**Electric parallel jaw gripper for small assembly cells**

**Who and why**
- Operators who run and repair their own cells, and want to be rid of compressed air at the tool.

**Performance**
- 40 mm total stroke, closing to zero, both jaws moving together
- 100 N a jaw, adjustable down to 30 N, with the work centred 30 mm below the housing
- 1 kg payload held by friction, at up to 10 m/s²
- Free full stroke within 0.6 s
- Full grip held for any length of time
- Reports a held or lost part
- Keeps its grip when power fails; can then be opened by hand
- 5 million full-force grips before wearing parts are changed

**Limits**
- Housing: 70 x 45 mm across
- Overall: 160 mm long with fingers, 95 mm across the cable outlet
- 750 g without cable
- Dry indoor use up to 30 °C; IP40 for drive and electronics

**Fits to**
- 24 V DC, 15 W sustained
- Existing M8 cord sets, eight-pole, A-coded (IEC 61076-2-104): RS-485, two inputs, two outputs
- No control box outside the gripper
- Operator's own plates, on a wide or a narrow side, with M3 screws and 3 mm dowels

**Upkeep**
- Fingers changed on the machine
- Drive electronics changed without disturbing the jaws
- Hexagon keys only

**Business**
- 1,000 a year
- Build cost under €500

The designer's answer:

**What 100 N at the fingertips asks**

Two flat fingers at 100 N, with a friction of 0.15, hold 2 x 0.15 x 100 = 30 N. A 1 kg part at 10 m/s² while hanging asks about 20 N. The trade asks twice the load against a dropped part, so bare flat faces are not enough, and each carries a polyurethane lining.

The harder load is the tilt. I put the middle of the gripping face 31.5 mm below the guide, which is 38 mm below the middle of the guided head. Each jaw tries to tip with 100 N x 38 mm = 3.8 N m. This sizes the guides, the finger roots and much of the motor.

**A drive column behind the jaws**

A screw with left and right threads could move both jaws. With the motor in line, motor and brake take 26 + 14 = 40 mm across the housing and the screw at least the 40 mm of stroke, which passes the 70 mm limit before any wall.

I stand the drive along the gripper instead. One pinion turns between two facing racks, so the jaws move equally and in opposite directions. The length adds up to 142 mm: 42 for the fingers, 15 for the guide, 6 for the drive plate, 66 for the drive and 13 for encoder and cap.

**Guides that fit in 40 mm**

Ball carriages strong enough for this tilt are about 17 mm wide. Two of them, with an 11 mm pinion between, would use the whole 45 mm before any wall. They also cost more than slots in a block that is milled anyway.

So two T-section sliders run in slots 21 mm apart. They are hardened 420 stainless, greased, in hard-anodised 7075. A slider is 36 mm long and its outer end moves from 30 to 10 mm off centre, so it never leaves the 60 mm block. Each is ground to its measured slot, with 0.02 mm of play left after coating.

Over an effective 24 mm, the 3.8 N m presses about 160 N at each end. The rack also pulls 5.5 mm beside the grip, which adds a small yaw. The pinion then needs about 1.5 N m at a friction of 0.1, and 1.7 N m at 0.15.

**Torque from a 28 mm motor**

The pinion has 22 teeth of module 0.5, so its pitch radius is 5.5 mm and 20 mm of travel takes 208 degrees. Two planetary stages give 13.7:1 and would need about 150 mN m from the motor. Three give 51:1, and 45 mN m x 51 x 0.75 = 1.7 N m. That suits a frameless motor in a 28 mm square housing, and a bought gearbox rated at 2 N m.

At 420 degrees a second a jaw moves at 40 mm/s. When both jaws push, their forces on the pinion cancel. If only one is blocked, the peak of 2.6 N m puts 473 N on one side. A plain bush beyond the pinion takes about two thirds of that, and the gearbox bearings the rest.

**Holding without power**

A worm would hold by itself. At 40% efficiency it would nearly double the motor torque, and a grip kept under current, so that it follows a part that settles, would break the 15 W limit. A spring-applied brake of 60 mN m does the job: the grip turns back at most 1.1 N m / 51 = 22 mN m.

In normal work the brake is released and motor current keeps the force, so the jaws follow a part that settles. Current and position also report a held or lost part, which saves a force sensor.

To free a part, the operator pulls a bung from the rear cap and turns the rotor with a 2.5 mm key. Each turn opens the jaws by 1.4 mm against the slipping brake.

**Getting 10 W out of the winding**

A held grip takes 1 A through 7.5 ohm, or 7.5 W cold and nearly 10 W hot. Around the motor there would only be air. Two silicone pads, squeezed from 2 to 1.7 mm, carry the heat into the wide walls. The winding's thermistor guards the rest.

**Fingers that meet from two slots**

The slots lie 10.5 mm either side of the centre, yet the fingers must meet on it. Each finger therefore has a foot that reaches sideways to its slider. The grip twists the foot's root with 100 N x 27 mm = 2.7 N m, so the root gets 4 mm rounds and a web. Closed, the roots clear the other finger by about 0.2 mm.

Each lining is 1 mm thick and glued on. The metal stands back by as much, so the jaws still close to zero, and the meeting linings are the closed stop. A 4 mm pin in a groove of each slider is the open stop.

**Housing, boards and cable**

The body needs a hollow with 2 mm tracks running 69 mm deep. These can't be milled from the end, so it is a 6063 extrusion, sawn and then milled at the ends and sides. At 1,000 a year the die is shared over many lengths. Its corner columns take the assembly screws and the mounting holes. Cap, block, drive plate and fingers are milled, which needs no tooling at this volume.

The drive board stands beside the motor on an aluminium carrier. The M8 connector sits in a turned boss on one narrow side. No wire moves with the jaws.

**Assembly and repair**

Gearbox, motor, brake and encoder are built up on the drive plate, pushed into the body from the front and screwed down. The guide block, with both sliders at their open stops, goes on over two dowels; the pinion's pointed teeth then find the racks. The front faces up for this, as only the guide block keeps the pinion on its shaft. Carrier, cable lead and cap follow from the rear and side, and the fingers come last.

For repair, a finger comes off with two screws from below. The board lifts out after the cap, four plugs, the cable boss and the carrier's two screws, with the jaws untouched.

**Check against the brief**

- **Stroke:** met, 40 to 0 mm.
- **Force:** met by calculation at a guide friction of 0.1, with about 1.5 of the rated 1.7 N m. At 0.15 no rated margin is left, so the guides' friction must be measured first; near that value a stronger motor is needed. The 30 N setting and the report of a held or lost part, both taken from motor current, are to be tested.
- **Payload:** met by calculation at a friction of 0.2, for a part with its weight centred between the fingertips. The polyurethane linings then hold 2 x 0.2 x 100 = 40 N, twice the load of 20 N, where bare faces would hold 30 N. Their friction and wear are to be tested.
- **Stroke time:** to be tested. 20 mm at 40 mm/s takes 0.5 s, but the jaws meet work and stops at only 5 mm/s, and each millimetre at that speed adds nearly 0.2 s. On a stroke without a part, the program therefore creeps only over the last 0.4 mm: 19.6 / 40 + 0.4 / 5 = 0.57 s, which leaves 0.03 s for speeding up and slowing down.
- **Endless grip at 30 °C:** to be tested. I estimate 75 °C in the winding and 50 °C at the body on a metal bracket. In free air it is about 100 and 75 °C, too hot to touch. The mounting plate must therefore be metal, and a hot-surface sign on the rear cap says so.
- **Power failure and hand release:** brake torque met, 60 against 22 mN m; the switch-over and release are to be tested.
- **Life:** to be tested. The finger root is estimated at 87 MPa, or 117 MPa when gripping at the very tip, against about 120 MPa allowed. That is too close for an estimate: the root must be calculated in detail, also for a single blocked jaw, or made thicker.
- **Size:** met, with a 60 x 40 mm housing, 142 mm long and 83.5 mm across the connector, against 70 x 45, 160 and 95 mm.
- **Mass:** budgeted at 580 g; the pieces add up to about 655 g. Both are under 750 g, to be weighed.
- **IP40:** to be tested behind the drive plate. The guide slots are open and have no wipers.
- **Supply:** 24 V met; 15 W to be measured.
- **Cord set, signals and built-in control:** met in connector, wiring and space. The drive board's circuit and program are to be tested.
- **Mounting:** met on wide and narrow sides, for metal plates, with four M3 threads and two 3 mm dowel seats on each. Whether all the operators' plates are metal is still to be asked of the buyer; for others the heat needs another way out. On the connector side the plate needs a cut-out.
- **Upkeep:** met for fingers and drive board, with hexagon keys only. Pinion and guide block come off with keys too, but go back on with a sprung spreader between the sliders' dowels. This stays open: the block needs a hold for the sliders that a key can work, or the buyer must allow the spreader. A circlip on the pinion would take pliers, so the flange of the bush beyond keeps it on, with 0.2 mm of play.
- **Cost:** not costed; quotes for 1,000 a year must show whether it stays under €500. The extruded body, plain guides, bought gearbox and missing force sensor serve it.

Two trade-offs remain. A free fingertip may rock about 0.2 mm. The encoder counts one turn only, so the jaws must home after a power cut. One overload is unsolved: an obstacle hit at full speed may load the gearbox with 2.5 to 3.5 N m, which can pass its peak of 3. Before release it needs a higher peak rating or a slipping coupling, as the stroke time leaves little room for a lower speed.

design.py (build123d, millimetres) builds the pieces and their assembly, and ends with product, the parts list, where each made piece names the folder of its shop programs. Its other words: bodies: what moves as one, the first standing still; joins: how the copies of a body hold; joints: a tree, each at 0 in the pose drawn; stops: copies that meet at the end of a range; couples: gears, screws, belts and cables; cables: drawn only; order: each copy with the way it comes from, and how far; show: about six seconds of the product at work; stands: false if it is held, hung or bolted down; mounted: what a wall, door or bench holds; carries: the load of its use; yearly: how many are made in a year; spec: the ratings, loads, sizes and flows of such a product; drives: what moves each axis; tools: tool points with their payload; unit: two parts of one bought reducer or screw. Part 1 of 2:

FILE: design.py
"""Electric parallel gripper: 40 mm stroke, 100 N a jaw, 24 V, with holding brake and built-in servo drive.

A brushless motor turns a pinion through a planetary gearbox. The pinion drives two racks, cut into the T-section
sliders that carry the fingers. X is the jaw travel; Z runs from the fingertips up to the rear cap.
"""

import math

from build123d import *


# ---- Screw sizes: pitch, tap drill, clearance hole, counterbore and its depth, head diameter and height, key
PITCH = {2: 0.4, 2.5: 0.45, 3: 0.5}
TAP_DRILL = {2: 1.6, 2.5: 2.05, 3: 2.5}
CLEARANCE = {2: 2.2, 2.5: 2.9, 3: 3.4}
COUNTERBORE = {2.5: (5, 2.6), 3: (6, 3.2)}
HEAD = {2: (3.8, 2, 1.5), 2.5: (4.5, 2.5, 2), 3: (5.5, 3, 2.5)}
DRILL_POINT = 140
LEAD_IN = 0.3  # chamfer of bores, spigots and shaft ends
MOUTH = 0.25  # chamfer of tapped and reamed holes
PILOT_PLAY = 0.03  # on the diameter of centring spigots
GLUE_GAP = 0.04  # on the diameter of bonded seats
DOWEL_D, DOWEL_PRESS, DOWEL_SLIP = 3, 2.97, 3.02  # the pin, and its tight and its free hole
SET_SCREW_L, SET_SCREW_KEY = 3, {2: 0.9, 2.5: 1.3}

# ---- Housing
WIDTH, DEPTH = 60, 40
CORNER_CHAMFER, CORNER_BLEND = 2.5, 1
BLOCK_H, BODY_H, CAP_H = 15, 76.4, 8.5
SEAM_GAP = 0.1  # the drive plate stands proud of the body, so that the guide block always seats on the plate
FINGER_REACH = 42
END_CHAMFER, SEAM_CHAMFER = 0.5, 0.25
CAVITY_X, CAVITY_Y = 26, 15.5  # half sizes of the body's hollow
COLUMN_X, COLUMN_Y = 21, 11  # where the solid corner columns begin
CAVITY_R, COLUMN_R, CAVITY_LEAD = 2.5, 1.5, 0.5  # CAVITY_LEAD takes the motor's pads in
TRACK_PLAY, TRACK_R = 0.4, 0.4  # two extruded tracks guide the board carrier
RECESS_W, RECESS_D, RECESS_R = 56, 36, 4  # seats of the drive plate and of the cap's spigot
RECESS_PLAY = 0.1
CORNER_PITCH = (48, 28)  # M3 screws of cap and drive plate
CORNER_TAP, CORNER_DRILL = 6.5, 8
CAP_SPIGOT, CAP_POCKET, CAP_COLUMN_GROWTH = 1.5, 6, 1
RELEASE_HOLE, RELEASE_RECESS = 4, (8, 1)  # the release key's way through the cap
BUNG_HEAD, BUNG_BEAD, BUNG_GRIP = 6.5, (4.8, 1), 0.2  # the rubber bung that shuts it
HOT_LABEL, HOT_LABEL_R, HOT_LABEL_X, HOT_LABEL_PLAY = (18, 18, 0.2), 2, 16, 0.4  # lies flush in the cap's top, which no mounting plate covers

# ---- Mounting faces: M3 in the outer rows, 3 H7 dowel holes in the middle row; the far faces repeat the near ones
WIDE_COLUMNS, WIDE_ROWS = 48, 15.5
NARROW_COLUMNS, NARROW_ROWS = 28, 20.75
MOUNT_TAP, MOUNT_DRILL = 5, 6.5
MOUNT_DOWEL_D, MOUNT_DOWEL_DEPTH, MOUNT_SLOT_L = 3, 3.5, 4
GROOVE_DEPTH = 0.6  # 90 degree V
LINE_X = 10.75
PAD_INNER_X, PAD_OUTER_X, PAD_R = 15.75, 26, 3.5
PAD_LENGTH = {-1: 57, 1: 42}  # left and right pad

# ---- Cable boss and its connector
BOSS_D, BOSS_L, BOSS_H = 15, 20.5, 49  # BOSS_H: above the body's front end
BOSS_HOLE, BOSS_SPIGOT = 16, 2  # the hole in the wall passes the host plug
BOSS_FLANGE_D, BOSS_FLANGE_W, BOSS_FLANGE_H, BOSS_SCREW_PITCH = 27, 18, 2, 21.5
BOSS_MOUTH_D, BOSS_MOUTH_DEPTH = 12.5, 5  # leaves two thirds of an M8 cord set's nut to the fingers
BOSS_BORE, BOSS_WEB, BOSS_WEB_D = 10.05, 1.5, 8.1  # the connector goes in from behind, up to the web
M8_D, M8_FRONT, M8_REAR = 8, 9.5, 2  # M8 x 1, A-coded, to IEC 61076-2-104
M8_FLANGE_D, M8_FLANGE_H, M8_FLAT = 10, 4, 4.5  # a set screw on the flat clocks and locks it
M8_INSERT_D, M8_SOCKET, M8_PIN_CIRCLE, M8_CUPS = 5.8, 7, 3.6, 2.5

# ---- Guide block and sliders
SLOT_Y = 10.5
SLOT_W, SLOT_H, NECK_W, LIP_H = 11.5, 6, 5.5, 3.5
GUIDE_PLAY = 0.05  # off the slider; the block's hard coat takes 0.03 of it, and each slider is ground to its gauged slot
SLIDER_L, SLIDER_W, SLIDER_PROUD = 36, 11, 3
SLIDER_RAMP = 30  # degrees; the ends ride up on the grease and don't scrape the coat
UNDERCUT_W, UNDERCUT_DEPTH = 0.9, 0.3  # run-out for the grinding wheel
JAW_TRAVEL, JAW_CLOSED_BY = 20, 1
STOP_PIN_D, STOP_PIN_L, STOP_PIN_IN = 4, 12, 1.8  # STOP_PIN_IN: into the slider's groove
STOP_PIN_PRESS, STOP_PIN_ROOM = 3.98, 4.5  # its holes in the block and in the drive plate
STOP_GROOVE_W, STOP_GROOVE_DEPTH, STOP_GROOVE_R, STOP_OVERRUN = 4.5, 2.3, 0.5, 0.5
PINION_POCKET_D, POCKET_FLOOR = 13, 2.5  # POCKET_FLOOR: above the block's face
TIP_BUSH, TIP_FLANGE, TIP_PRESS = (4, 5.5, 3.55), (9, 1.3), 0.05  # flanged plain bush for an H7 seat; the flange keeps the pinion on, with 0.2 of play
BLOCK_SCREWS_X, BLOCK_COUNTERBORE = (10.5, 17.5), 4
BLOCK_DOWEL_X, BLOCK_DOWEL_L, BLOCK_DOWEL_IN, BLOCK_DOWEL_HOLE = 24.5, 12, 7, 8.5  # they enter before the teeth meet

# ---- Fingers: x from the outer face, z from the tip
FINGER_W, FINGER_GAP = 12.5, 1
FINGER_BASE, FINGER_NECK, FINGER_TIP, FINGER_CRANK = 8.5, 7, 5, 4
FINGER_LINING = (19.5, 11, 1)  # along, across and thick; the linings meet in the middle, and the metal stands back
OUTER_CRANK_Z, INNER_CRANK_Z = (19, 28), (21, 26.5)
SCOOP_Z = (30, 32)
CRANK_R, TIP_R, FINGER_CHAMFER = 3.5, 2, 0.4
FOOT_L, FOOT_H, FOOT_OUT, FOOT_PASS = 17.5, 7, 15, 0.25  # FOOT_PASS: room for the other finger when they close
ROOT_R, SEAT_R, WEB_R = 4, 1, 4  # the grip twists the foot's root: its rounds to the base and to the shank, and the web between them
FINGER_SCREWS_X = (3.25, 14)
CHANNEL_W = 5.52  # as cut; hard-coated, it has 0.04 of play on the slider's neck
FINGER_TAP, FINGER_DRILL = 6, 7.5
FINGER_DOWEL_L, FINGER_DOWEL_IN, FINGER_DOWEL_HOLE = 8, 4.5, 5.5  # bonded in a ground hole of the hardened slider
FINGER_SLOT = (3.04, 3.4)  # the dowel fixes the finger along the stroke, the channel alone across it

# ---- Rack and pinion
MODULE, TEETH, PRESSURE_ANGLE, BACKLASH = 0.5, 22, 20, 0.02
PINION_W, PINION_BORE, PINION_LIFT, PINION_LEAD = 9, 5, 0.5, 0.2
PINION_TAPER = (1, 0.6)  # across and along: the teeth's ends are pointed for meshing
RACK_GAPS = range(-14, 3)  # counted from the pinion's axis, as drawn
KEY_W, KEY_L, KEY_SEAT, KEYWAY = 2, 8, 1.2, 1  # DIN 6885

# ---- Drive plate and gearbox
PLATE_H = 6
GEARBOX_D, GEARBOX_L, GEARBOX_PCD = 28, 26, 22
GEARBOX_PILOT_D, GEARBOX_PILOT_L, GEARBOX_FLANGE, GEARBOX_FRONT, GEARBOX_RING_D = 14, 4, 5, 5.5, 22
OUTPUT_BEARING = (6, 10, 3)
SUN_TEETH, RING_TEETH, PLANETS = 17, 46, 3
GEAR_W, STAGE_L, GEAR_GAP, PLANET_PIN_D = 4, 5.75, 0.15, 3

# ---- Motor, with a NEMA 11 flange; z from the flange face
MOTOR_SQUARE, MOTOR_HOLES, MOTOR_PILOT_D, MOTOR_PILOT_L = 28, 23, 22, 1.5
MOTOR_HOUSING_L, MOTOR_L, MOTOR_FRONT = 21.5, 26, 3.5
STATOR_D, STATOR_BORE, STATOR_Z, STACK_L, STATOR_SLOTS = 25, 14.6, 6, 12, 12
WINDING_D, WINDING_BORE, WINDING_L, WINDING_ROOM_D = 22, 16, 2, 23.5
ROTOR_D, ROTOR_BORE = 14, 6
MOTOR_BEARING = (4, 9, 4)  # 684
BEARING_LIP_D, SHAFT_SHOULDER_D = 7.6, 5.4
SHIELD_SPIGOT, BRAKE_RECESS = 1.2, 0.5
WAVE_OD, WAVE_ID, WAVE_T, WAVE_H, WAVE_FREE = 8.8, 7.4, 0.1, 0.5, 0.8  # fitted and free height
LEAD_NOTCH_W, LEAD_NOTCH_H = 5, 4
MOTOR_PAD, MOTOR_PAD_Z, MOTOR_PAD_SEAT = (22, 18.5, 2), 2.5, 0.2  # one to each wide wall of the body, squeezed by 15 %
SHAFT_LEAD, JOURNAL_D = 0.2, 4.004  # the journals are ground to k5
SHAFT_END_D, SHAFT_FLAT, SHAFT_COLLAR_D, SHAFT_COLLAR_L = 3.5, 0.5, 7.5, 1.5
SHAFT_FRONT, SHAFT_REAR, SHAFT_REAR_FLAT = -6.5, 43, 26.5

# ---- Brake and encoder
BRAKE_D, BRAKE_L, BRAKE_PCD, BRAKE_BORE = 26, 14, 22, 9
BRAKE_FLANGE, BRAKE_DISC, BRAKE_ARMATURE, BRAKE_GAP, BRAKE_DISC_D, BRAKE_SLEEVE_D = 1.5, 2, 1.8, 0.1, 17.5, 3.4
BRAKE_COIL = (12, 18.5, 6.5)
HOLDER_D, HOLDER_COLLAR, HOLDER_SEAT, HOLDER_SPIGOT_D = 8, 4, 3.5, 4.9
RELEASE_SOCKET = 2.55  # for the 2.5 hexagon key that opens the jaws without power
MAGNET_D, MAGNET_BORE, MAGNET_H = 10, 5, 2
STANDOFF_L, STANDOFF_STUD, STANDOFF_AF, STANDOFF_TAP = 6, 3, 4, 3.5
ENCODER_BOARD, ENCODER_HOLE, SENSOR_X = (20, 28, 1), 3.5, 7.2  # the sensor stands beside the magnet and leaves the axis free

# ---- Drive board and its carrier
BOARD = (29, 67, 1.2)  # its plugs stand above the body's rim
BOARD_R, BOARD_HOLES_X, BOARD_HOLES_Y = 1.5, 11, (-30.5, 21.5)
BOARD_LIFT = 5  # of its lower edge above the drive plate
CARRIER_X, CARRIER_W, CARRIER_L = 14.5, 33.5, 63
CARRIER_WEB, CARRIER_POST, CARRIER_POST_W, CARRIER_R, CARRIER_LEAD = 1.6, 2.8, 5, 2.5, 0.4
CARRIER_FOOT, CARRIER_FOOT_W, CARRIER_FOOT_H = 11, 18, 4
CARRIER_SCREW_OUT, CARRIER_SCREW_PITCH = 8.5, 13  # two screws, driven from the rear past the board
HEAT_PAD, HEAT_PAD_R, HEAT_PAD_AT = (12, 12, 1.5), 1, (-4, 9.5)  # under the bridge, squeezed by a fifth
PICO_LOCK = dict(pitch=1.5, ends=5.25, back=2.8, front=3.3, high=2, deep=4.5, plug=1.5)
JST_SH = dict(pitch=1, ends=3, back=1.7, front=2.55, high=2.9, deep=3, plug=2)
SOCKET_Y, PLUG_GRIP = 29.6, 0.04
HOST_SOCKET_X, MOTOR_SOCKET_X, SENSOR_SOCKET_X, BRAKE_SOCKET_X = 0, -7.45, 3.8, 11.25
ENCODER_SOCKET_AT = (-6.5, SENSOR_SOCKET_X)
POWER_WIRE, SIGNAL_WIRE, WIRE_BEND = 0.85, 0.6, 2.6  # AWG 26 and AWG 30, PTFE

# ---- Worked out
BLOCK_Z = FINGER_REACH
PLATE_Z = BLOCK_Z + BLOCK_H
BODY_Z = PLATE_Z + SEAM_GAP
CAP_Z = BODY_Z + BODY_H
GEARBOX_Z = PLATE_Z + PLATE_H
MOTOR_Z = GEARBOX_Z + GEARBOX_L
BRAKE_Z = MOTOR_Z + MOTOR_L
ENCODER_Z = BRAKE_Z + BRAKE_L + STANDOFF_L
PINION_Z = BLOCK_Z + LIP_H + PINION_LIFT
SLIDER_Z = BLOCK_Z - SLIDER_PROUD
SLIDER_SHOULDER = SLIDER_PROUD + LIP_H + GUIDE_PLAY / 2
SLIDER_H = SLIDER_SHOULDER + SLOT_H - GUIDE_PLAY
JAW_X = WIDTH / 2 - JAW_CLOSED_BY  # of the sliders' outer ends
FINGER_H = FINGER_REACH - FINGER_GAP
FOOT_Z = FINGER_H - FOOT_H
WEB_X = FINGER_BASE + (FOOT_Z - SCOOP_Z[1]) * (FINGER_BASE - FINGER_NECK) / (SCOOP_Z[1] - SCOOP_Z[0])  # where the scoop's slope runs into the foot
FINGER_DOWEL_X = sum(FINGER_SCREWS_X) / 2
PITCH_R = MODULE * TEETH / 2
RACK_PITCH = math.pi * MODULE
STOP_GROOVE_X = (JAW_X + JAW_CLOSED_BY - JAW_TRAVEL - STOP_PIN_D / 2 - STOP_OVERRUN, JAW_X + JAW_CLOSED_BY + STOP_PIN_D / 2)
STAGE_RATIO = 1 + RING_TEETH / SUN_TEETH
SUN_D = GEARBOX_RING_D * SUN_TEETH / RING_TEETH
PLANET_D = (GEARBOX_RING_D - SUN_D) / 2
STAGES_Z = [MOTOR_Z + SHAFT_FRONT - k * STAGE_L for k in range(3)]  # underside of the gears, from the motor down
FRONT_BEARING_Z = MOTOR_FRONT - MOTOR_BEARING[2]
REAR_BEARING_Z = MOTOR_HOUSING_L - 1
SHIELD_H = MOTOR_L + BRAKE_RECESS - MOTOR_HOUSING_L
SHIELD_SEAT = REAR_BEARING_Z + MOTOR_BEARING[2] + WAVE_H - MOTOR_HOUSING_L
BOARD_X = CARRIER_X + CARRIER_POST
BOARD_Z = GEARBOX_Z + BOARD_LIFT + BOARD[1] / 2
CARRIER_Z = GEARBOX_Z
BOSS_Z = BODY_Z + BOSS_H
CONNECTOR_Z = BOSS_L - BOSS_MOUTH_DEPTH - BOSS_WEB - M8_FLANGE_H  # of its flange's back, in the boss
MOTOR_PAD_Y = MOTOR_SQUARE / 2 - MOTOR_PAD_SEAT

UP, DOWN = (Align.CENTER, Align.CENTER, Align.MIN), (Align.CENTER, Align.CENTER, Align.MAX)


# ---- Patterns and outlines
def grid(across, along):
    return [(x * across / 2, y * along / 2) for x, y in ((1, 1), (-1, 1), (-1, -1), (1, -1))]


def ring(diameter, count, first=0):
    turns = [math.radians(first + 360 * k / count) for k in range(count)]
    return [(diameter / 2 * math.cos(a), diameter / 2 * math.sin(a)) for a in turns]


def four_fold(quarter):
    """A counter-clockwise outline from the corners (x, y, radius) of its first quarter."""
    half = quarter + [(-x, y, r) for x, y, r in reversed(quarter)]
    return half + [(-x, -y, r) for x, y, r in half]


def oblong(w, h, r):
    return four_fold([(w / 2, h / 2, r)])


def hollow(growth=0):
    x, y = COLUMN_X - growth, COLUMN_Y - growth
    return four_fold([(CAVITY_X, y, CAVITY_R), (x, y, COLUMN_R), (x, CAVITY_Y, CAVITY_R)])


def tracked_hollow():
    """The body's hollow, with a track for the board carrier in each wide wall."""
    near, far, floor = CARRIER_X - TRACK_PLAY / 2, CARRIER_X + CARRIER_WEB + TRACK_PLAY / 2, (CARRIER_W + TRACK_PLAY) / 2
    track = [(far, CAVITY_Y, TRACK_R), (far, floor, TRACK_R), (near, floor, TRACK_R), (near, CAVITY_Y, TRACK_R)]
    plain = hollow()
    return plain[:3] + track + plain[3:-3] + [(x, -y, r) for x, y, r in reversed(track)] + plain[-3:]


def t_slot(y, growth=0):
    """A slider's slot, across y and up from the block's face."""
    neck, head = NECK_W / 2 + growth, SLOT_W / 2 + growth
    half = [(neck, -1), (neck, LIP_H - growth), (head, LIP_H - growth), (head, LIP_H + SLOT_H + growth)]
    return [(y + u, z, 0) for u, z in half] + [(y - u, z, 0) for u, z in reversed(half)]


def slider_section():
    neck, head = (NECK_W - GUIDE_PLAY) / 2, SLIDER_W / 2
    half = [(neck, 0), (neck, SLIDER_SHOULDER), (head, SLIDER_SHOULDER), (head, SLIDER_H - LEAD_IN), (head - LEAD_IN, SLIDER_H)]
    return [(y, z, 0) for y, z in half] + [(-y, z, 0) for y, z in reversed(half)]


def pad_line(side):
    """The groove round a mounting pad, about the middle of the wide face."""
    half = PAD_LENGTH[side] / 2
    return [(side * PAD_OUTER_X, half, 0), (side * PAD_INNER_X, half, PAD_R), (side * PAD_INNER_X, -half, PAD_R), (side * PAD_OUTER_X, -half, 0)]


HOUSING_OUTLINE = four_fold([(WIDTH / 2, DEPTH / 2 - CORNER_CHAMFER, CORNER_BLEND), (WIDTH / 2 - CORNER_CHAMFER, DEPTH / 2, CORNER_BLEND)])
RECESS_OUTLINE = oblong(RECESS_W, RECESS_D, RECESS_R)
SPIGOT_OUTLINE = oblong(RECESS_W - RECESS_PLAY, RECESS_D - RECESS_PLAY, RECESS_R - RECESS_PLAY / 2)
MOTOR_OUTLINE = oblong(MOTOR_SQUARE, MOTOR_SQUARE, (MOTOR_SQUARE - MOTOR_HOLES) / 2)
FINGER_OUTLINE = [
    (0, FINGER_H, 0), (0, OUTER_CRANK_Z[1], 0), (FINGER_CRANK, OUTER_CRANK_Z[0], CRANK_R), (FINGER_CRANK, 0, 0),
    (FINGER_CRANK + FINGER_TIP, 0, 0), (FINGER_CRANK + FINGER_TIP, INNER_CRANK_Z[0], CRANK_R), (FINGER_NECK, INNER_CRANK_Z[1], CRANK_R),
    (FINGER_NECK, SCOOP_Z[0], CRANK_R), (FINGER_BASE, SCOOP_Z[1], 0), (FINGER_BASE, FINGER_H, 0)]
FINGER_WEB = [(FINGER_BASE, SCOOP_Z[1], 0), (WEB_X, FOOT_Z, WEB_R), (FINGER_BASE + ROOT_R, FOOT_Z, 0), (FINGER_BASE + ROOT_R, FINGER_H, 0)]
CORNER_SCREWS = grid(*CORNER_PITCH)
MOTOR_SCREWS = grid(MOTOR_HOLES, MOTOR_HOLES)
GEARBOX_SCREWS = ring(GEARBOX_PCD, 4, 45)
PLANET_PINS = ring(SUN_D + PLANET_D, PLANETS)
BRAKE_SCREWS = ring(BRAKE_PCD, 3)
STANDOFFS = ring(BRAKE_PCD, 2, 90)
BOSS_SCREWS = ring(BOSS_SCREW_PITCH, 2)
BOSS_TAPS = [(0, BOSS_H - BODY_H / 2 + along) for along, _ in BOSS_SCREWS]
FOOT_SCREWS = [(s * CARRIER_SCREW_PITCH / 2, CARRIER_SCREW_OUT) for s in (-1, 1)]
CARRIER_SCREWS = [(CARRIER_X + out, y) for y, out in FOOT_SCREWS]
BLOCK_SCREWS = sorted((s * x, 0) for x in BLOCK_SCREWS_X for s in (-1, 1))
BLOCK_DOWELS = [(-BLOCK_DOWEL_X, 0), (BLOCK_DOWEL_X, 0)]
STOP_PINS = [(0, -SLOT_Y), (0, SLOT_Y)]
BOARD_SCREWS = [(s * BOARD_HOLES_X, y) for y in BOARD_HOLES_Y for s in (-1, 1)]
CARRIER_POSTS = [(x, y + BOARD_Z - CARRIER_Z) for x, y in BOARD_SCREWS]
POST_X, POST_YS = BOARD_HOLES_X - CARRIER_POST_W / 2, (CARRIER_POSTS[0][1] + CARRIER_POST_W / 2, CARRIER_POSTS[2][1] - CARRIER_POST_W / 2)
RELIEF_HALF = [(POST_X, CARRIER_FOOT_H, CARRIER_R), (POST_X, POST_YS[0], CARRIER_R), (CARRIER_W / 2 + 5, POST_YS[0], 0),
               (CARRIER_W / 2 + 5, POST_YS[1], 0), (POST_X, POST_YS[1], CARRIER_R), (POST_X, CARRIER_L + 5, 0)]
CARRIER_RELIEF = RELIEF_HALF + [(-x, y, r) for x, y, r in reversed(RELIEF_HALF)]
M8_PINS = [(0, 0), *ring(M8_PIN_CIRCLE, 7)]
WIDE_TAPS, NARROW_TAPS = grid(WIDE_COLUMNS, 2 * WIDE_ROWS), grid(NARROW_COLUMNS, 2 * NARROW_ROWS)
NARROW_DOWELS = [(s * NARROW_COLUMNS / 2, 0) for s in (-1, 1)]
WIDE_FACES = [Plane((0, s * DEPTH / 2, BODY_H / 2), (1, 0, 0), (0, s, 0)) for s in (-1, 1)]
NARROW_FACES = [Plane((s * WIDTH / 2, 0, BODY_H / 2), (0, 1, 0), (s, 0, 0)) for s in (-1, 1)]


# ---- Features that many pieces share
def sketch_of(corners):
    with BuildSketch() as outline:
        Polygon(*[(x, y) for x, y, _ in corners], align=None)
        for x, y, r in corners:
            if r:
                fillet(outline.vertices().sort_by_distance((x, y, 0))[0], r)
    return outline.sketch


def half_section(*points):
    """A section (radius, z) to revolve about Z."""
    with BuildSketch(Plane.XZ) as section:
        Polygon(*points, align=None)
    return section.sketch


def top(z):
    return Plane.XY.offset(z)


def underside(z):
    """A face that looks down; the patterns laid on it are symmetric in y."""
    return Plane((0, 0, z), (1, 0, 0), (0, 0, -1))


def holes(face, spots, steps, mouth=0, point=False):
    """Cutters for stepped holes, (diameter, depth) from the face inward; a blind one may end in the drill's point."""
    points, above = [(0, 0)], 0
    for d, depth in steps:
        points += [(d / 2 + mouth, 0), (d / 2, -mouth)] if mouth and not above else [(d / 2, -above)]
        points.append((d / 2, -depth))
        above = depth
    points.append((0, -above - point * steps[-1][0] / 2 / math.tan(math.radians(DRILL_POINT / 2))))
    with BuildPart() as cutter:
        revolve(half_section(*points), Axis.Z)
    return [face * Pos(x, y) * cutter.part for x, y in spots]


def tapped(face, spots, d, thread, drilled=None):
    steps = [(d, thread), (TAP_DRILL[d], drilled)] if drilled else [(d, thread)]
    return holes(face, spots, steps, MOUTH, point=bool(drilled))


def counterbored(face, spots, d, through, depth=None):
    return holes(face, spots, [(COUNTERBORE[d][0], depth or COUNTERBORE[d][1]), (CLEARANCE[d], through)])


def rim(part, z):
    return part.faces().filter_by(Plane.XY).filter_by_position(Axis.Z, z - 0.01, z + 0.01).sort_by(SortBy.AREA)[-1].outer_wire().edges()


def v_groove(corners):
    """What a pointed 90 degree cutter takes along a line that lies on z = 0."""
    points = [(x, y) for x, y, _ in corners]
    with BuildPart() as groove:
        with BuildLine() as path:
            FilletPolyline(*points, radius=corners[1][2]) if len(points) > 2 else Line(*points)
        with BuildSketch(Plane(path.line @ 0, x_dir=(0, 0, 1), z_dir=path.line % 0)):
            Polygon((-GROOVE_DEPTH, 0), (GROOVE_DEPTH, -2 * GROOVE_DEPTH), (GROOVE_DEPTH, 2 * GROOVE_DEPTH), align=None)
        sweep()
        for end, way in ((0, 1), (1, -1)):  # round ends
            place = Plane(path.line @ end, x_dir=(path.line % end).rotate(Axis.Z, 90 * way), z_dir=(0, 0, 1))
            revolve(place * half_section((0, -GROOVE_DEPTH), (2 * GROOVE_DEPTH, GROOVE_DEPTH), (0, GROOVE_DEPTH)), Axis(place.origin, (0, 0, 1)), 180)
    return groove.part


def d_bore():
    """The rotor shaft's ends, with their flat at +x."""
    with BuildSketch() as bore:
        Circle(SHAFT_END_D / 2 + 0.01)
        with Locations((SHAFT_END_D / 2 - SHAFT_FLAT + 0.01, 0)):
            Rectangle(SHAFT_END_D, SHAFT_END_D, align=(Align.MIN, Align.CENTER), mode=Mode.SUBTRACT)
    return bore.sketch


# ---- Housing
def make_body():
    with BuildPart() as body:
        extrude(sketch_of(HOUSING_OUTLINE), BODY_H)
        chamfer(rim(body, 0) + rim(body, BODY_H), SEAM_CHAMFER)
        for face, depth in ((underside(0), PLATE_H - SEAM_GAP), (top(BODY_H), CAP_SPIGOT)):
            extrude(face * sketch_of(RECESS_OUTLINE), -depth, mode=Mode.SUBTRACT)
            add(tapped(face.offset(-depth), CORNER_SCREWS, 3, CORNER_TAP, CORNER_DRILL), mode=Mode.SUBTRACT)
        ends = body.faces().filter_by(Plane.XY).group_by(Axis.Z)
        chamfer([e for f in ends[0] + ends[-1] for e in f.inner_wires()[0].edges()], LEAD_IN)
        extrude(sketch_of(hollow()), BODY_H, mode=Mode.SUBTRACT)
        seat = body.faces().filter_by(Plane.XY).group_by(Axis.Z)[1][0]
        chamfer(seat.inner_wires().sort_by(SortBy.LENGTH)[-1].edges(), CAVITY_LEAD)
        extrude(sketch_of(tracked_hollow()), BODY_H, mode=Mode.SUBTRACT)
        for face in WIDE_FACES:
            lines = [[(s * LINE_X, -BODY_H / 2, 0), (s * LINE_X, BODY_H / 2, 0)] for s in (-1, 1)]
            add([face * v_groove(line) for line in (*lines, pad_line(-1), pad_line(1))], mode=Mode.SUBTRACT)
            add(tapped(face, WIDE_TAPS, 3, MOUNT_TAP, MOUNT_DRILL), mode=Mode.SUBTRACT)
            add(holes(face, [(WIDE_COLUMNS / 2, 0)], [(MOUNT_DOWEL_D, MOUNT_DOWEL_DEPTH)], MOUTH, point=True), mode=Mode.SUBTRACT)
            with BuildSketch(face), Locations((-WIDE_COLUMNS / 2, 0)):
                SlotOverall(MOUNT_SLOT_L, MOUNT_DOWEL_D)
            extrude(amount=-MOUNT_DOWEL_DEPTH, mode=Mode.SUBTRACT)
        for face in NARROW_FACES:
            add(tapped(face, NARROW_TAPS, 3, MOUNT_TAP, MOUNT_DRILL), mode=Mode.SUBTRACT)
            add(holes(face, NARROW_DOWELS, [(MOUNT_DOWEL_D, MOUNT_DOWEL_DEPTH)], MOUTH, point=True), mode=Mode.SUBTRACT)
        add(holes(NARROW_FACES[1], [(0, BOSS_H - BODY_H / 2)], [(BOSS_HOLE, WIDTH / 2 - CAVITY_X)], LEAD_IN), mode=Mode.SUBTRACT)
        add(tapped(NARROW_FACES[1], BOSS_TAPS, 2.5, WIDTH / 2 - CAVITY_X), mode=Mode.SUBTRACT)
    return body.part


def make_rear_cap():
    with BuildPart() as cap:
        extrude(sketch_of(HOUSING_OUTLINE), CAP_H)
        chamfer(rim(cap, CAP_H), END_CHAMFER)
        chamfer(rim(cap, 0), SEAM_CHAMFER)
        extrude(sketch_of(SPIGOT_OUTLINE), -CAP_SPIGOT)
        chamfer(rim(cap, -CAP_SPIGOT), LEAD_IN)
        extrude(top(-CAP_SPIGOT) * sketch_of(hollow(CAP_COLUMN_GROWTH)), CAP_SPIGOT + CAP_POCKET, mode=Mode.SUBTRACT)  # room for the encoder
        add(counterbored(top(CAP_H), CORNER_SCREWS, 3, CAP_H + CAP_SPIGOT), mode=Mode.SUBTRACT)
        add(holes(top(CAP_H), [(0, 0)], [RELEASE_RECESS, (RELEASE_HOLE, CAP_H - CAP_POCKET)]), mode=Mode.SUBTRACT)
        label_seat = sketch_of(oblong(HOT_LABEL[0] + HOT_LABEL_PLAY, HOT_LABEL[1] + HOT_LABEL_PLAY, HOT_LABEL_R))
        extrude(top(CAP_H) * Pos(HOT_LABEL_X, 0) * label_seat, -HOT_LABEL[2], mode=Mode.SUBTRACT)
    return cap.part


def make_guide_block():
    with BuildPart() as block:
        extrude(sketch_of(HOUSING_OUTLINE), BLOCK_H)
        chamfer(rim(block, 0), END_CHAMFER)
        chamfer(rim(block, BLOCK_H), SEAM_CHAMFER)
        for y in (-SLOT_Y, SLOT_Y):
            extrude(Plane.YZ * sketch_of(t_slot(y)), WIDTH / 2, both=True, mode=Mode.SUBTRACT)
            for end in (-1, 1):  # lead-ins
                loft([Plane.YZ.offset(end * (WIDTH / 2 - LEAD_IN + growth)) * sketch_of(t_slot(y, growth)) for growth in (0, LEAD_IN)], ruled=True, mode=Mode.SUBTRACT)
        with BuildSketch(Plane.YZ), Locations((-SLOT_Y, LIP_H), (SLOT_Y, LIP_H)):
            RegularPolygon(NECK_W / 2 + LEAD_IN, 4)  # breaks the lips' edges
        extrude(amount=WIDTH / 2, both=True, mode=Mode.SUBTRACT)
        for z, diameter, floor in ((BLOCK_H, PINION_POCKET_D, POCKET_FLOOR), (POCKET_FLOOR, TIP_BUSH[1], 0)):  # pinion pocket and bush seat
            add(holes(top(z), [(0, 0)], [(diameter, z - floor)], LEAD_IN), mode=Mode.SUBTRACT)
        add(holes(top(BLOCK_H), STOP_PINS, [(STOP_PIN_PRESS, BLOCK_H - LIP_H - SLOT_H)], MOUTH), mode=Mode.SUBTRACT)
        add(holes(top(BLOCK_H), BLOCK_DOWELS, [(DOWEL_SLIP, BLOCK_DOWEL_HOLE)], MOUTH, point=True), mode=Mode.SUBTRACT)
        add(counterbored(underside(0), BLOCK_SCREWS, 3, BLOCK_H, BLOCK_COUNTERBORE), mode=Mode.SUBTRACT)
    return block.part


def make_cable_boss():
    r, spigot, flange = BOSS_D / 2, (BOSS_HOLE - RECESS_PLAY) / 2, BOSS_FLANGE_D / 2
    with BuildPart() as boss:
        revolve(half_section(
            (0, -BOSS_SPIGOT), (spigot - END_CHAMFER, -BOSS_SPIGOT), (spigot, END_CHAMFER - BOSS_SPIGOT), (spigot, 0), (flange, 0), (flange, BOSS_FLANGE_H),
            (r, BOSS_FLANGE_H), (r, BOSS_L - END_CHAMFER), (r - END_CHAMFER, BOSS_L), (0, BOSS_L)), Axis.Z)
        Box(BOSS_FLANGE_D + 1, BOSS_FLANGE_W, 2 * BOSS_L + 1, mode=Mode.INTERSECT)  # the flange's flats
        add(holes(top(BOSS_L), [(0, 0)], [(BOSS_MOUTH_D, BOSS_MOUTH_DEPTH), (BOSS_WEB_D, BOSS_L)]), mode=Mode.SUBTRACT)
        add(holes(underside(-BOSS_SPIGOT), [(0, 0)], [(BOSS_BORE, BOSS_SPIGOT + CONNECTOR_Z + M8_FLANGE_H)], END_CHAMFER), mode=Mode.SUBTRACT)
        add(holes(top(BOSS_FLANGE_H), BOSS_SCREWS, [(CLEARANCE[2.5], BOSS_FLANGE_H)]), mode=Mode.SUBTRACT)
        add(holes(Plane.XZ.offset(r), [(0, CONNECTOR_Z + M8_FLANGE_H / 2)], [(2.5, r)]), mode=Mode.SUBTRACT)  # tapped M2.5
    return boss.part


# ---- Jaws
def make_slider():
    """Origin under the outer end; the teeth look toward +y."""
    flank, depth = math.tan(math.radians(PRESSURE_ANGLE)), 2.25 * MODULE
    mouth = RACK_PITCH / 4 + BACKLASH / 2 + MODULE * flank
    with BuildPart() as slider:
        extrude(Plane.YZ * sketch_of(slider_section()), SLIDER_L)
        for k in (0, -1):
            end = slider.faces().sort_by(Axis.X)[k]
            chamfer(end.edges(), LEAD_IN, angle=90 - SLIDER_RAMP, reference=end)
        with BuildSketch(Plane.YZ), Locations(*[(s * (NECK_W - GUIDE_PLAY) / 2, SLIDER_SHOULDER) for s in (-1, 1)]):
            Rectangle(2 * UNDERCUT_DEPTH, UNDERCUT_W, align=(Align.CENTER, Align.MAX))
        extrude(amount=SLIDER_L, mode=Mode.SUBTRACT)
        with BuildSketch(), Locations(*[(JAW_X + k * RACK_PITCH, SLIDER_W / 2) for k in RACK_GAPS]):
            Polygon((-mouth, 0), (-mouth + depth * flank, -depth), (mouth - depth * flank, -depth), (mouth, 0), align=None)
        extrude(amount=SLIDER_H, mode=Mode.SUBTRACT)
        with BuildSketch(top(SLIDER_H)), Locations((sum(STOP_GROOVE_X) / 2, 0)):
            SlotOverall(STOP_GROOVE_X[1] - STOP_GROOVE_X[0], STOP_GROOVE_W)
        extrude(amount=-STOP_GROOVE_DEPTH, mode=Mode.SUBTRACT)
        fillet(rim(slider, SLIDER_H - STOP_GROOVE_DEPTH), STOP_GROOVE_R)
        add(tapped(underside(0), [(x, 0) for x in FINGER_SCREWS_X], 3, FINGER_TAP, FINGER_DRILL), mode=Mode.SUBTRACT)
        add(holes(underside(0), [(FINGER_DOWEL_X, 0)], [(DOWEL_SLIP, FINGER_DOWEL_HOLE)], MOUTH, point=True), mode=Mode.SUBTRACT)
    return slider.part


def finger_root(flank):
    """Fills the inside corners where the foot meets the base and the shank."""
    with BuildPart() as root:
        extrude(Plane.XZ.offset(flank - ROOT_R) * sketch_of([(0, FINGER_H, 0), (0, SCOOP_Z[1], 0), *FINGER_WEB]), ROOT_R + SEAT_R - FOOT_PASS)
        with BuildSketch(), Locations((FINGER_BASE, -flank)):
            RectangleRounded(FOOT_L, FOOT_L, ROOT_R, align=(Align.MIN, Align.MIN))
        extrude(amount=FINGER_H, mode=Mode.SUBTRACT)
        with BuildSketch(Plane.YZ), Locations((-FINGER_W / 2, FOOT_Z)):
            RectangleRounded(FOOT_L, FOOT_L, SEAT_R, align=(Align.MAX, Align.MAX))
        extrude(amount=FOOT_L, mode=Mode.SUBTRACT)
    return root.part


def make_finger():
    """Origin level with the tip, in the outer face and the centre plane; the foot reaches toward -y."""
    flank, channel = FINGER_W / 2 + FOOT_PASS, SLIDER_PROUD - FINGER_GAP
    with BuildPart() as finger:
        extrude(Plane.XZ * sketch_of(FINGER_OUTLINE), FINGER_W / 2, both=True)
        near, far = (finger.faces().sort_by(Axis.Y)[k] for k in (0, -1))
        chamfer(far.edges() + near.edges().filter_by_position(Axis.Z, 0, SCOOP_Z[0] - 1), FINGER_CHAMFER)
        with BuildSketch(Plane.YZ), Locations((0, FINGER_H)):
            RectangleRounded(FINGER_W + 0.02, 2 * FINGER_H, TIP_R)
        extrude(amount=FOOT_L, mode=Mode.INTERSECT)
        with BuildSketch(top(FOOT_Z)):
            Polygon((0, -FOOT_OUT), (FOOT_L, -FOOT_OUT), (FOOT_L, -flank), (FINGER_BASE, -flank), (FINGER_BASE, -FINGER_W / 2), (0, -FINGER_W / 2), align=None)
        extrude(amount=FOOT_H)
        chamfer(finger.faces().sort_by(Axis.Y)[0].edges().filter_by(Axis.Z), FINGER_CHAMFER)
        add(finger_root(flank))
        with BuildSketch(Plane.YZ), Locations((-SLOT_Y, FINGER_H)):  # sits astride the slider's neck
            Rectangle(CHANNEL_W, 2 * channel)
            Trapezoid(CHANNEL_W + 2 * LEAD_IN, LEAD_IN, 45, rotation=180, align=(Align.CENTER, Align.MIN))
        extrude(amount=FOOT_L, mode=Mode.SUBTRACT)
        seat = top(FINGER_H - channel)
        with BuildSketch(seat), Locations((FINGER_DOWEL_X, -SLOT_Y)):
            SlotOverall(FINGER_SLOT[1], FINGER_SLOT[0], rotation=90)
        extrude(amount=-FOOT_H, mode=Mode.SUBTRACT)
        chamfer(finger.faces().filter_by(Plane.XY).group_by(Axis.Z)[-2][0].inner_wires()[0].edges(), MOUTH)
        add(holes(seat, [(x, -SLOT_Y) for x in FINGER_SCREWS_X], [(CLEARANCE[3], FOOT_H)]), mode=Mode.SUBTRACT)
    return finger.part


# ---- Drive
def make_pinion():
    base_r = PITCH_R * math.cos(math.radians(PRESSURE_ANGLE))
    root_r, tip_r = PITCH_R - 1.25 * MODULE, PITCH_R + MODULE

    def involute(r):
        return math.tan(math.acos(base_r / r)) - math.acos(base_r / r)

    def flank_point(r, side):
        turn = (RACK_PITCH / 2 - BACKLASH) / 2 / PITCH_R + involute(PITCH_R) - involute(max(r, base_r))
        return r * math.cos(turn), side * r * math.sin(turn)

    with BuildSketch() as tooth:
        with BuildLine():
            for side in (-1, 1):
                Spline(*[flank_point(base_r + (tip_r - base_r) * k / 4, side) for k in range(5)])
                Line(flank_point(root_r - MODULE / 2, side), flank_point(base_r, side))
            ThreePointArc(flank_point(tip_r, -1), (tip_r, 0), flank_point(tip_r, 1))
            Line(flank_point(root_r - MODULE / 2, -1), flank_point(root_r - MODULE / 2, 1))
        make_face()
    with BuildPart() as pinion:
        with BuildSketch():
            Circle(root_r)
            with PolarLocations(0, TEETH):
                add(tooth.sketch)
        extrude(amount=PINION_W)
        bore, (across, along) = PINION_BORE / 2, PINION_TAPER
        revolve(half_section((bore, 0), (tip_r - across, 0), (tip_r + across, 2 * along), (tip_r + across, PINION_W), (bore + PINION_LEAD, PINION_W), (bore, PINION_W - PINION_LEAD)),
                Axis.Z, mode=Mode.INTERSECT)  # the racks are led in from below, the shaft from above
        Box(bore + KEYWAY, KEY_W, PINION_W, align=(Align.MIN, Align.CENTER, Align.MIN), mode=Mode.SUBTRACT)
    return pinion.part


def make_drive_plate():
    with BuildPart() as plate:
        extrude(sketch_of(SPIGOT_OUTLINE), PLATE_H)
        chamfer(rim(plate, 0) + rim(plate, PLATE_H), LEAD_IN)
        add(holes(top(PLATE_H), [(0, 0)], [(GEARBOX_PILOT_D, PLATE_H)], LEAD_IN), mode=Mode.SUBTRACT)
        add(tapped(top(PLATE_H), CARRIER_SCREWS, 2.5, PLATE_H), mode=Mode.SUBTRACT)
        add(counterbored(underside(0), CORNER_SCREWS, 3, PLATE_H), mode=Mode.SUBTRACT)
        add(counterbored(underside(0), GEARBOX_SCREWS, 2.5, PLATE_H), mode=Mode.SUBTRACT)
        add(holes(underside(0), STOP_PINS, [(STOP_PIN_ROOM, PLATE_H)], MOUTH), mode=Mode.SUBTRACT)
        add(tapped(underside(0), BLOCK_SCREWS, 3, PLATE_H), mode=Mode.SUBTRACT)
        add(holes(underside(0), BLOCK_DOWELS, [(DOWEL_PRESS, PLATE_H)], MOUTH), mode=Mode.SUBTRACT)
    return plate.part


def make_motor_housing():
    with BuildPart() as housing:
        extrude(sketch_of(MOTOR_OUTLINE), MOTOR_HOUSING_L)
        Cylinder((MOTOR_PILOT_D - PILOT_PLAY) / 2, MOTOR_PILOT_L, align=DOWN)
        chamfer(rim(housing, -MOTOR_PILOT_L), LEAD_IN)
        bores = [(STATOR_D + GLUE_GAP, STATOR_Z), (WINDING_ROOM_D, MOTOR_FRONT), (MOTOR_BEARING[1], FRONT_BEARING_Z), (BEARING_LIP_D, -MOTOR_PILOT_L)]
        add(holes(top(MOTOR_HOUSING_L), [(0, 0)], [(d, MOTOR_HOUSING_L - z) for d, z in bores], LEAD_IN), mode=Mode.SUBTRACT)
        add(holes(top(MOTOR_FRONT), [(0, 0)], [(MOTOR_BEARING[1], 1)], LEAD_IN), mode=Mode.SUBTRACT)
        add(holes(top(MOTOR_HOUSING_L), MOTOR_SCREWS, [(CLEARANCE[2.5], MOTOR_HOUSING_L)]), mode=Mode.SUBTRACT)
        with Locations((-MOTOR_SQUARE / 2, 0, MOTOR_HOUSING_L)):
            Box(MOTOR_SQUARE / 2, LEAD_NOTCH_W, LEAD_NOTCH_H, align=DOWN, mode=Mode.SUBTRACT)  # the motor's leads leave here
        with Locations(*[(0, s * (MOTOR_PAD_Y + 1), MOTOR_PAD_Z) for s in (-1, 1)]):
            Box(MOTOR_SQUARE, 2, MOTOR_HOUSING_L, align=UP, mode=Mode.SUBTRACT)  # seats of the pads, with a ledge that pushes them into the body
    return housing.part


def make_end_shield():
    with BuildPart() as shield:
        extrude(sketch_of(MOTOR_OUTLINE), SHIELD_H)
        Cylinder(STATOR_D / 2, SHIELD_SPIGOT, align=DOWN)
        chamfer(rim(shield, -SHIELD_SPIGOT), LEAD_IN)
        face, through = underside(-SHIELD_SPIGOT), SHIELD_SPIGOT + SHIELD_H
        add(holes(face, [(0, 0)], [(MOTOR_BEARING[1], SHIELD_SPIGOT + SHIELD_SEAT), (BEARING_LIP_D, through)], LEAD_IN), mode=Mode.SUBTRACT)
        add(holes(top(SHIELD_H), [(0, 0)], [(BRAKE_D + RECESS_PLAY, BRAKE_RECESS)]), mode=Mode.SUBTRACT)  # centres the brake
        add(tapped(top(SHIELD_H - BRAKE_RECESS), BRAKE_SCREWS, 2, through), mode=Mode.SUBTRACT)
        add(holes(top(SHIELD_H), MOTOR_SCREWS, [(CLEARANCE[2.5], SHIELD_H)]), mode=Mode.SUBTRACT)
    return shield.part


SHAFT_STEPS = [  # diameter, from, to
    (SHAFT_END_D, SHAFT_FRONT, FRONT_BEARING_Z - 0.5), (JOURNAL_D, FRONT_BEARING_Z - 0.5, MOTOR_FRONT),
    (SHAFT_SHOULDER_D, MOTOR_FRONT, STATOR_Z - SHAFT_COLLAR_L), (SHAFT_COLLAR_D, STATOR_Z - SHAFT_COLLAR_L, STATOR_Z),
    (ROTOR_BORE - GLUE_GAP, STATOR_Z, STATOR_Z + STACK_L), (SHAFT_SHOULDER_D, STATOR_Z + STACK_L, REAR_BEARING_Z),
    (JOURNAL_D, REAR_BEARING_Z, REAR_BEARING_Z + MOTOR_BEARING[2] + 0.5), (SHAFT_END_D, REAR_BEARING_Z + MOTOR_BEARING[2] + 0.5, SHAFT_REAR)]
SHAFT_FLATS = [(SHAFT_FRONT, SHAFT_FRONT + GEAR_W + 0.5), (SHAFT_REAR_FLAT, SHAFT_REAR)]


def make_rotor_shaft():
    with BuildPart() as shaft:
        revolve(half_section((0, SHAFT_FRONT), *[(d / 2, z) for d, *span in SHAFT_STEPS for z in span], (0, SHAFT_REAR)), Axis.Z)
        chamfer(rim(shaft, SHAFT_FRONT) + rim(shaft, SHAFT_REAR), LEAD_IN)
        chamfer(rim(shaft, SHAFT_STEPS[1][1]) + rim(shaft, SHAFT_STEPS[4][2]) + rim(shaft, SHAFT_STEPS[6][2]), SHAFT_LEAD)
        for start, end in SHAFT_FLATS:  # for the sun gear, and for the brake disc and the magnet holder
            with Locations((SHAFT_END_D / 2 - SHAFT_FLAT, 0, start)):
                Box(SHAFT_END_D, SHAFT_END_D, end - start, align=(Align.MIN, Align.CENTER, Align.MIN), mode=Mode.SUBTRACT)
    return shaft.part


def make_magnet_holder():
    """A collar that a set screw locks on the rotor shaft's flat; its spigot carries the magnet and takes the release key."""
    height = HOLDER_COLLAR + MAGNET_H
    with BuildPart() as holder:
        Cylinder(HOLDER_D / 2, HOLDER_COLLAR, align=UP)
        Cylinder(HOLDER_SPIGOT_D / 2, height, align=UP)
        chamfer(rim(holder, height), SHAFT_LEAD)
        add(holes(underside(0), [(0, 0)], [(SHAFT_END_D + PILOT_PLAY, HOLDER_SEAT)], LEAD_IN), mode=Mode.SUBTRACT)
        add(holes(top(height), [(0, 0)], [(RELEASE_SOCKET, 2 * LEAD_IN)], LEAD_IN), mode=Mode.SUBTRACT)
        with BuildSketch(top(HOLDER_SEAT)):
            RegularPolygon(RELEASE_SOCKET / 2, 6, major_radius=False)
        extrude(amount=height, mode=Mode.SUBTRACT)
        add(holes(Plane.YZ.offset(HOLDER_D / 2), [(0, HOLDER_COLLAR / 2)], [(2, HOLDER_D / 2)]), mode=Mode.SUBTRACT)  # tapped M2
    return holder.part


# ---- Boards
def make_board_carrier():
    """Lies as the drive board does: x across, y up from its foot, z toward the board. The web's edges run in the body's tracks."""
    on_sole = (Align.CENTER, Align.MIN, Align.MIN)
    with BuildPart() as carrier:
        Box(CARRIER_W, CARRIER_L, CARRIER_WEB, align=on_sole)
        Box(BOARD[0], CARRIER_L, CARRIER_POST, align=on_sole)
        Box(CARRIER_FOOT_W, CARRIER_FOOT_H, CARRIER_FOOT, align=on_sole)
        extrude(top(CARRIER_WEB) * sketch_of(CARRIER_RELIEF), CARRIER_POST - CARRIER_WEB, mode=Mode.SUBTRACT)  # leaves a post at each corner
        chamfer(carrier.faces().sort_by(Axis.Y)[0].edges(), CARRIER_LEAD)
        add(tapped(top(CARRIER_POST), CARRIER_POSTS, 2, CARRIER_POST), mode=Mode.SUBTRACT)
        add(holes(Plane.XZ, FOOT_SCREWS, [(CLEARANCE[2.5], CARRIER_FOOT_H)]), mode=Mode.SUBTRACT)
    return carrier.part


def bare_board(size, screws, hole=0):
    with BuildPart() as board:
        with BuildSketch():
            RectangleRounded(size[0], size[1], BOARD_R)
            with Locations(*screws):
                Circle(CLEARANCE[2] / 2, mode=Mode.SUBTRACT)
            if hole:
                Circle(hole / 2, mode=Mode.SUBTRACT)
        extrude(amount=size[2])
    return board.part


def make_drive_board():
    return bare_board(BOARD, BOARD_SCREWS)


def make_encoder_board():
    return bare_board(ENCODER_BOARD, STANDOFFS, ENCODER_HOLE)


def flat_pad(size, r=HEAT_PAD_R):
    with BuildPart() as pad:
        extrude(sketch_of(oblong(size[0], size[1], r)), size[2])
    return pad.part


def make_thermal_pad():
    return flat_pad(HEAT_PAD)


def make_motor_pad():
    return flat_pad(MOTOR_PAD)


def make_finger_lining():
    return flat_pad(FINGER_LINING)


def make_hot_label():
    return flat_pad(HOT_LABEL, HOT_LABEL_R)


# ---- Bought units
def tube(outer, inner, length):
    with BuildPart() as part:
        Cylinder(outer / 2, length, align=UP)
        Cylinder(inner / 2, length, align=UP, mode=Mode.SUBTRACT)
    return part.part

def make_gearbox_housing():
    with BuildPart() as housing:
        Cylinder(GEARBOX_D / 2, GEARBOX_L, align=UP)
        Cylinder((GEARBOX_PILOT_D - PILOT_PLAY) / 2, GEARBOX_PILOT_L, align=DOWN)
        chamfer(rim(housing, -GEARBOX_PILOT_L) + rim(housing, 0), LEAD_IN)
        extrude(top(GEARBOX_L) * sketch_of(MOTOR_OUTLINE), -GEARBOX_FLANGE)
        bores = [(GEARBOX_RING_D, GEARBOX_L - GEARBOX_FRONT), (OUTPUT_BEARING[1], GEARBOX_L + GEARBOX_PILOT_L)]
        add(holes(top(GEARBOX_L), [(0, 0)], bores, LEAD_IN), mode=Mode.SUBTRACT)
        add(holes(top(GEARBOX_L), MOTOR_SCREWS, [(2.5, GEARBOX_FLANGE)]), mode=Mode.SUBTRACT)
        add(holes(underside(0), GEARBOX_SCREWS, [(2.5, GEARBOX_FRONT - 0.3)]), mode=Mode.SUBTRACT)
    return housing.part


def make_gearbox_output():
    """The output shaft with the last planet carrier."""
    pinion, shaft, disc = PINION_Z - GEARBOX_Z, OUTPUT_BEARING[0] / 2 - 0.01, GEARBOX_RING_D / 2 - 1
    seat, journal, tip = PINION_BORE / 2 - 0.01, TIP_BUSH[0] / 2 - 0.015, BLOCK_Z + 0.2 - GEARBOX_Z
    front, face = GEARBOX_FRONT + GEAR_GAP, STAGES_Z[2] - GEARBOX_Z - GEAR_GAP
    with BuildPart() as output:
        revolve(half_section(
            (0, tip), (journal - LEAD_IN, tip), (journal, tip + LEAD_IN), (journal, pinion),
            (seat - PINION_LEAD, pinion), (seat, pinion + PINION_LEAD),
            (seat, pinion + PINION_W), (shaft, pinion + PINION_W), (shaft, front), (disc, front), (disc, face), (0, face)), Axis.Z)
        with Locations(*[(x, y, face) for x, y in PLANET_PINS]):
            Cylinder(PLANET_PIN_D / 2, GEAR_W + GEAR_GAP, align=UP)
        with BuildSketch(Plane((PINION_BORE / 2 - KEY_SEAT, 0, pinion + PINION_W / 2), (0, 0, 1), (1, 0, 0))):
            SlotOverall(KEY_L, KEY_W)
        extrude(amount=KEY_W, mode=Mode.SUBTRACT)
    return output.part


def make_gearbox_carrier():
    """A planet carrier with the sun of the next stage; its own planets stand on z = 0."""
    with BuildPart() as carrier:
        with Locations((0, 0, -GEAR_GAP)):
            Cylinder(GEARBOX_RING_D / 2 - 1, STAGE_L - GEAR_W - 2 * GEAR_GAP, align=DOWN)
            Cylinder(SUN_D / 2, STAGE_L - 4 * GEAR_GAP, align=DOWN)
        with Locations(*[(x, y, -GEAR_GAP) for x, y in PLANET_PINS]):
            Cylinder(PLANET_PIN_D / 2, GEAR_W - 2 * GEAR_GAP, align=UP)
    return carrier.part


def make_gearbox_planet():
    return tube(PLANET_D - 0.06, PLANET_PIN_D + 0.02, GEAR_W)


def make_gearbox_bearing():
    return tube(OUTPUT_BEARING[1], OUTPUT_BEARING[0], OUTPUT_BEARING[2])


def make_gearbox_sun():
    with BuildPart() as sun:
        Cylinder(SUN_D / 2, GEAR_W, align=UP)
        extrude(d_bore(), GEAR_W, mode=Mode.SUBTRACT)
    return sun.part


def stator_slots():
    with BuildSketch() as slots:
        Circle(WINDING_D / 2)
        Circle(WINDING_BORE / 2, mode=Mode.SUBTRACT)
        with PolarLocations((WINDING_D + WINDING_BORE) / 4, STATOR_SLOTS):
            Rectangle(WINDING_D - WINDING_BORE, 2, mode=Mode.SUBTRACT)
    return slots.sketch


def make_stator_stack():
    with BuildPart() as stack:
        add(tube(STATOR_D, STATOR_BORE, STACK_L))
        extrude(stator_slots(), STACK_L, mode=Mode.SUBTRACT)
    return stack.part


def make_stator_winding():
    with BuildPart() as winding:
        extrude(stator_slots(), STACK_L)
        with Locations((0, 0, -WINDING_L), (0, 0, STACK_L)):
            add(tube(WINDING_D, WINDING_BORE, WINDING_L))
    return winding.part


def make_rotor_magnet():
    return tube(ROTOR_D, ROTOR_BORE, STACK_L)


def make_brake_body():
    """Coil shell, spacer sleeves and friction flange."""
    shell = BRAKE_FLANGE + BRAKE_DISC + BRAKE_ARMATURE + BRAKE_GAP
    with BuildPart() as body:
        add(tube(BRAKE_D, BRAKE_BORE, BRAKE_FLANGE))
        with Locations((0, 0, shell)):
            add(tube(BRAKE_D, BRAKE_BORE, BRAKE_L - shell))
            add(make_brake_coil(), mode=Mode.SUBTRACT)
        with Locations(*BRAKE_SCREWS):
            Cylinder(BRAKE_SLEEVE_D / 2, shell, align=UP)
        add(holes(top(BRAKE_L), BRAKE_SCREWS, [(CLEARANCE[2], BRAKE_L)]), mode=Mode.SUBTRACT)
        add(holes(top(BRAKE_L), STANDOFFS, [(2, STANDOFF_STUD + 1)]), mode=Mode.SUBTRACT)
    return body.part


def make_brake_coil():
    return tube(BRAKE_COIL[1], BRAKE_COIL[0], BRAKE_COIL[2])


def make_brake_armature():
    with BuildPart() as armature:
        add(tube(BRAKE_D, BRAKE_BORE, BRAKE_ARMATURE))
        with BuildSketch(), PolarLocations(BRAKE_D / 2, len(BRAKE_SCREWS)):
            SlotCenterToCenter(BRAKE_D - BRAKE_PCD, BRAKE_SLEEVE_D + 0.1)
        extrude(amount=BRAKE_ARMATURE, mode=Mode.SUBTRACT)
    return armature.part


def make_brake_disc():
    with BuildPart() as disc:
        Cylinder(BRAKE_DISC_D / 2, BRAKE_DISC, align=UP)
        Cylinder(BRAKE_BORE / 2 - 1, 2 * BRAKE_DISC, align=UP)  # hub
        extrude(d_bore(), 2 * BRAKE_DISC, mode=Mode.SUBTRACT)
    return disc.part


def make_host_connector():
    """Shell of the rear-mount connector; the back of its flange lies on z = 0."""
    face = M8_FLANGE_H + M8_FRONT
    with BuildPart() as shell:
        with Locations((0, 0, -M8_REAR)):
            add(tube(M8_D, M8_INSERT_D, M8_REAR + face))
        chamfer(rim(shell, -M8_REAR) + rim(shell, face), END_CHAMFER)
        add(tube(M8_FLANGE_D, M8_D, M8_FLANGE_H))
        with Locations((0, -M8_FLAT, 0)):
            Box(M8_FLANGE_D, M8_FLANGE_D, M8_FLANGE_H, align=(Align.CENTER, Align.MAX, Align.MIN), mode=Mode.SUBTRACT)
    return shell.part


def make_host_contacts():
    with BuildPart() as insert:
        with Locations((0, 0, -M8_REAR)):
            Cylinder(M8_INSERT_D / 2, M8_REAR + M8_FLANGE_H + M8_FRONT - M8_SOCKET, align=UP)
        with Locations(*M8_PINS):
            Cylinder(0.3, M8_FLANGE_H + M8_FRONT - 2, align=UP)
            Cylinder(0.5, M8_REAR + M8_CUPS, align=DOWN)
        with Locations((-M8_INSERT_D / 2, 0, 0)):
            Box(0.6, 0.8, M8_FLANGE_H + M8_FRONT - 1, align=(Align.MIN, Align.CENTER, Align.MIN))  # coding key
        Cylinder(M8_INSERT_D / 2, 2 * (M8_FLANGE_H + M8_FRONT), mode=Mode.INTERSECT)
    return insert.part


def make_release_bung():
    """Its head seats on z = 0."""
    stem, roof, (bead, bead_h) = (RELEASE_HOLE + BUNG_GRIP) / 2, CAP_POCKET + RELEASE_RECESS[1] - CAP_H, BUNG_BEAD
    with BuildPart() as bung:
        revolve(half_section(
            (0, roof - bead_h), (stem - END_CHAMFER, roof - bead_h), (bead / 2, roof), (stem, roof), (stem, 0),
            (BUNG_HEAD / 2, 0), (BUNG_HEAD / 2, RELEASE_RECESS[1]), (0, RELEASE_RECESS[1])), Axis.Z)
    return bung.part


def plug_nose(kind, poles, grip=0):
    """The section that a plug and its socket share, with the key at one side."""
    wide = kind["pitch"] * poles + 0.6
    with BuildSketch(Plane.XZ.offset(-kind["front"])) as nose:
        with Locations((0, kind["high"] / 2)):
            Rectangle(wide + grip, kind["high"] - 0.8)
        with Locations((wide / 2, 0.4)):
            Rectangle(0.6, 0.5, align=(Align.CENTER, Align.MIN))
    return nose.sketch


def socket(kind, poles):
    """Side-entry board socket on z = 0, open toward +y."""
    with BuildPart() as part:
        with Locations((0, -kind["back"], 0)):
            Box(kind["pitch"] * (poles - 1) + kind["ends"], kind["back"] + kind["front"], kind["high"], align=(Align.CENTER, Align.MIN, Align.MIN))
        extrude(plug_nose(kind, poles), kind["deep"], dir=(0, -1, 0), mode=Mode.SUBTRACT)
    return part.part


def plug(kind, poles):
    with BuildPart() as part:
        extrude(plug_nose(kind, poles, PLUG_GRIP), kind["deep"], dir=(0, -1, 0))
        with Locations((0, kind["front"], 0.1)):
            Box(kind["pitch"] * poles + 2, kind["plug"], kind["high"] - 0.2, align=(Align.CENTER, Align.MIN, Align.MIN))
    return part.part


# ---- Standard parts
def cap_screw(d, length):
    """ISO 4762."""
    head_d, head_h, key = HEAD[d]
    with BuildPart() as screw:
        Cylinder(head_d / 2, head_h, align=UP)
        Cylinder(d / 2, length, align=DOWN)
        chamfer(rim(screw, head_h), 0.1 * d)
        chamfer(rim(screw, -length), 0.12 * d)
        with BuildSketch(top(head_h)):
            RegularPolygon(key / 2, 6, major_radius=False)
        extrude(amount=-0.55 * head_h, mode=Mode.SUBTRACT)
    return screw.part


def set_screw(d):
    """ISO 4026; the origin is the middle of its top face."""
    with BuildPart() as screw:
        Cylinder(d / 2, SET_SCREW_L, align=DOWN)
        chamfer(rim(screw, -SET_SCREW_L), 0.12 * d)
        with BuildSketch():
            RegularPolygon(SET_SCREW_KEY[d] / 2, 6, major_radius=False)
        extrude(amount=-0.4 * SET_SCREW_L, mode=Mode.SUBTRACT)
    return screw.part


def dowel(d, length):
    """ISO 8734."""
    with BuildPart() as pin:
        Cylinder(d / 2, length, align=UP)
        chamfer(pin.edges().filter_by(GeomType.CIRCLE), 0.15)
    return pin.part


def make_key():
    with BuildPart() as key:
        with BuildSketch():
            SlotOverall(KEY_L, KEY_W)
        extrude(amount=KEY_W)
    return key.part
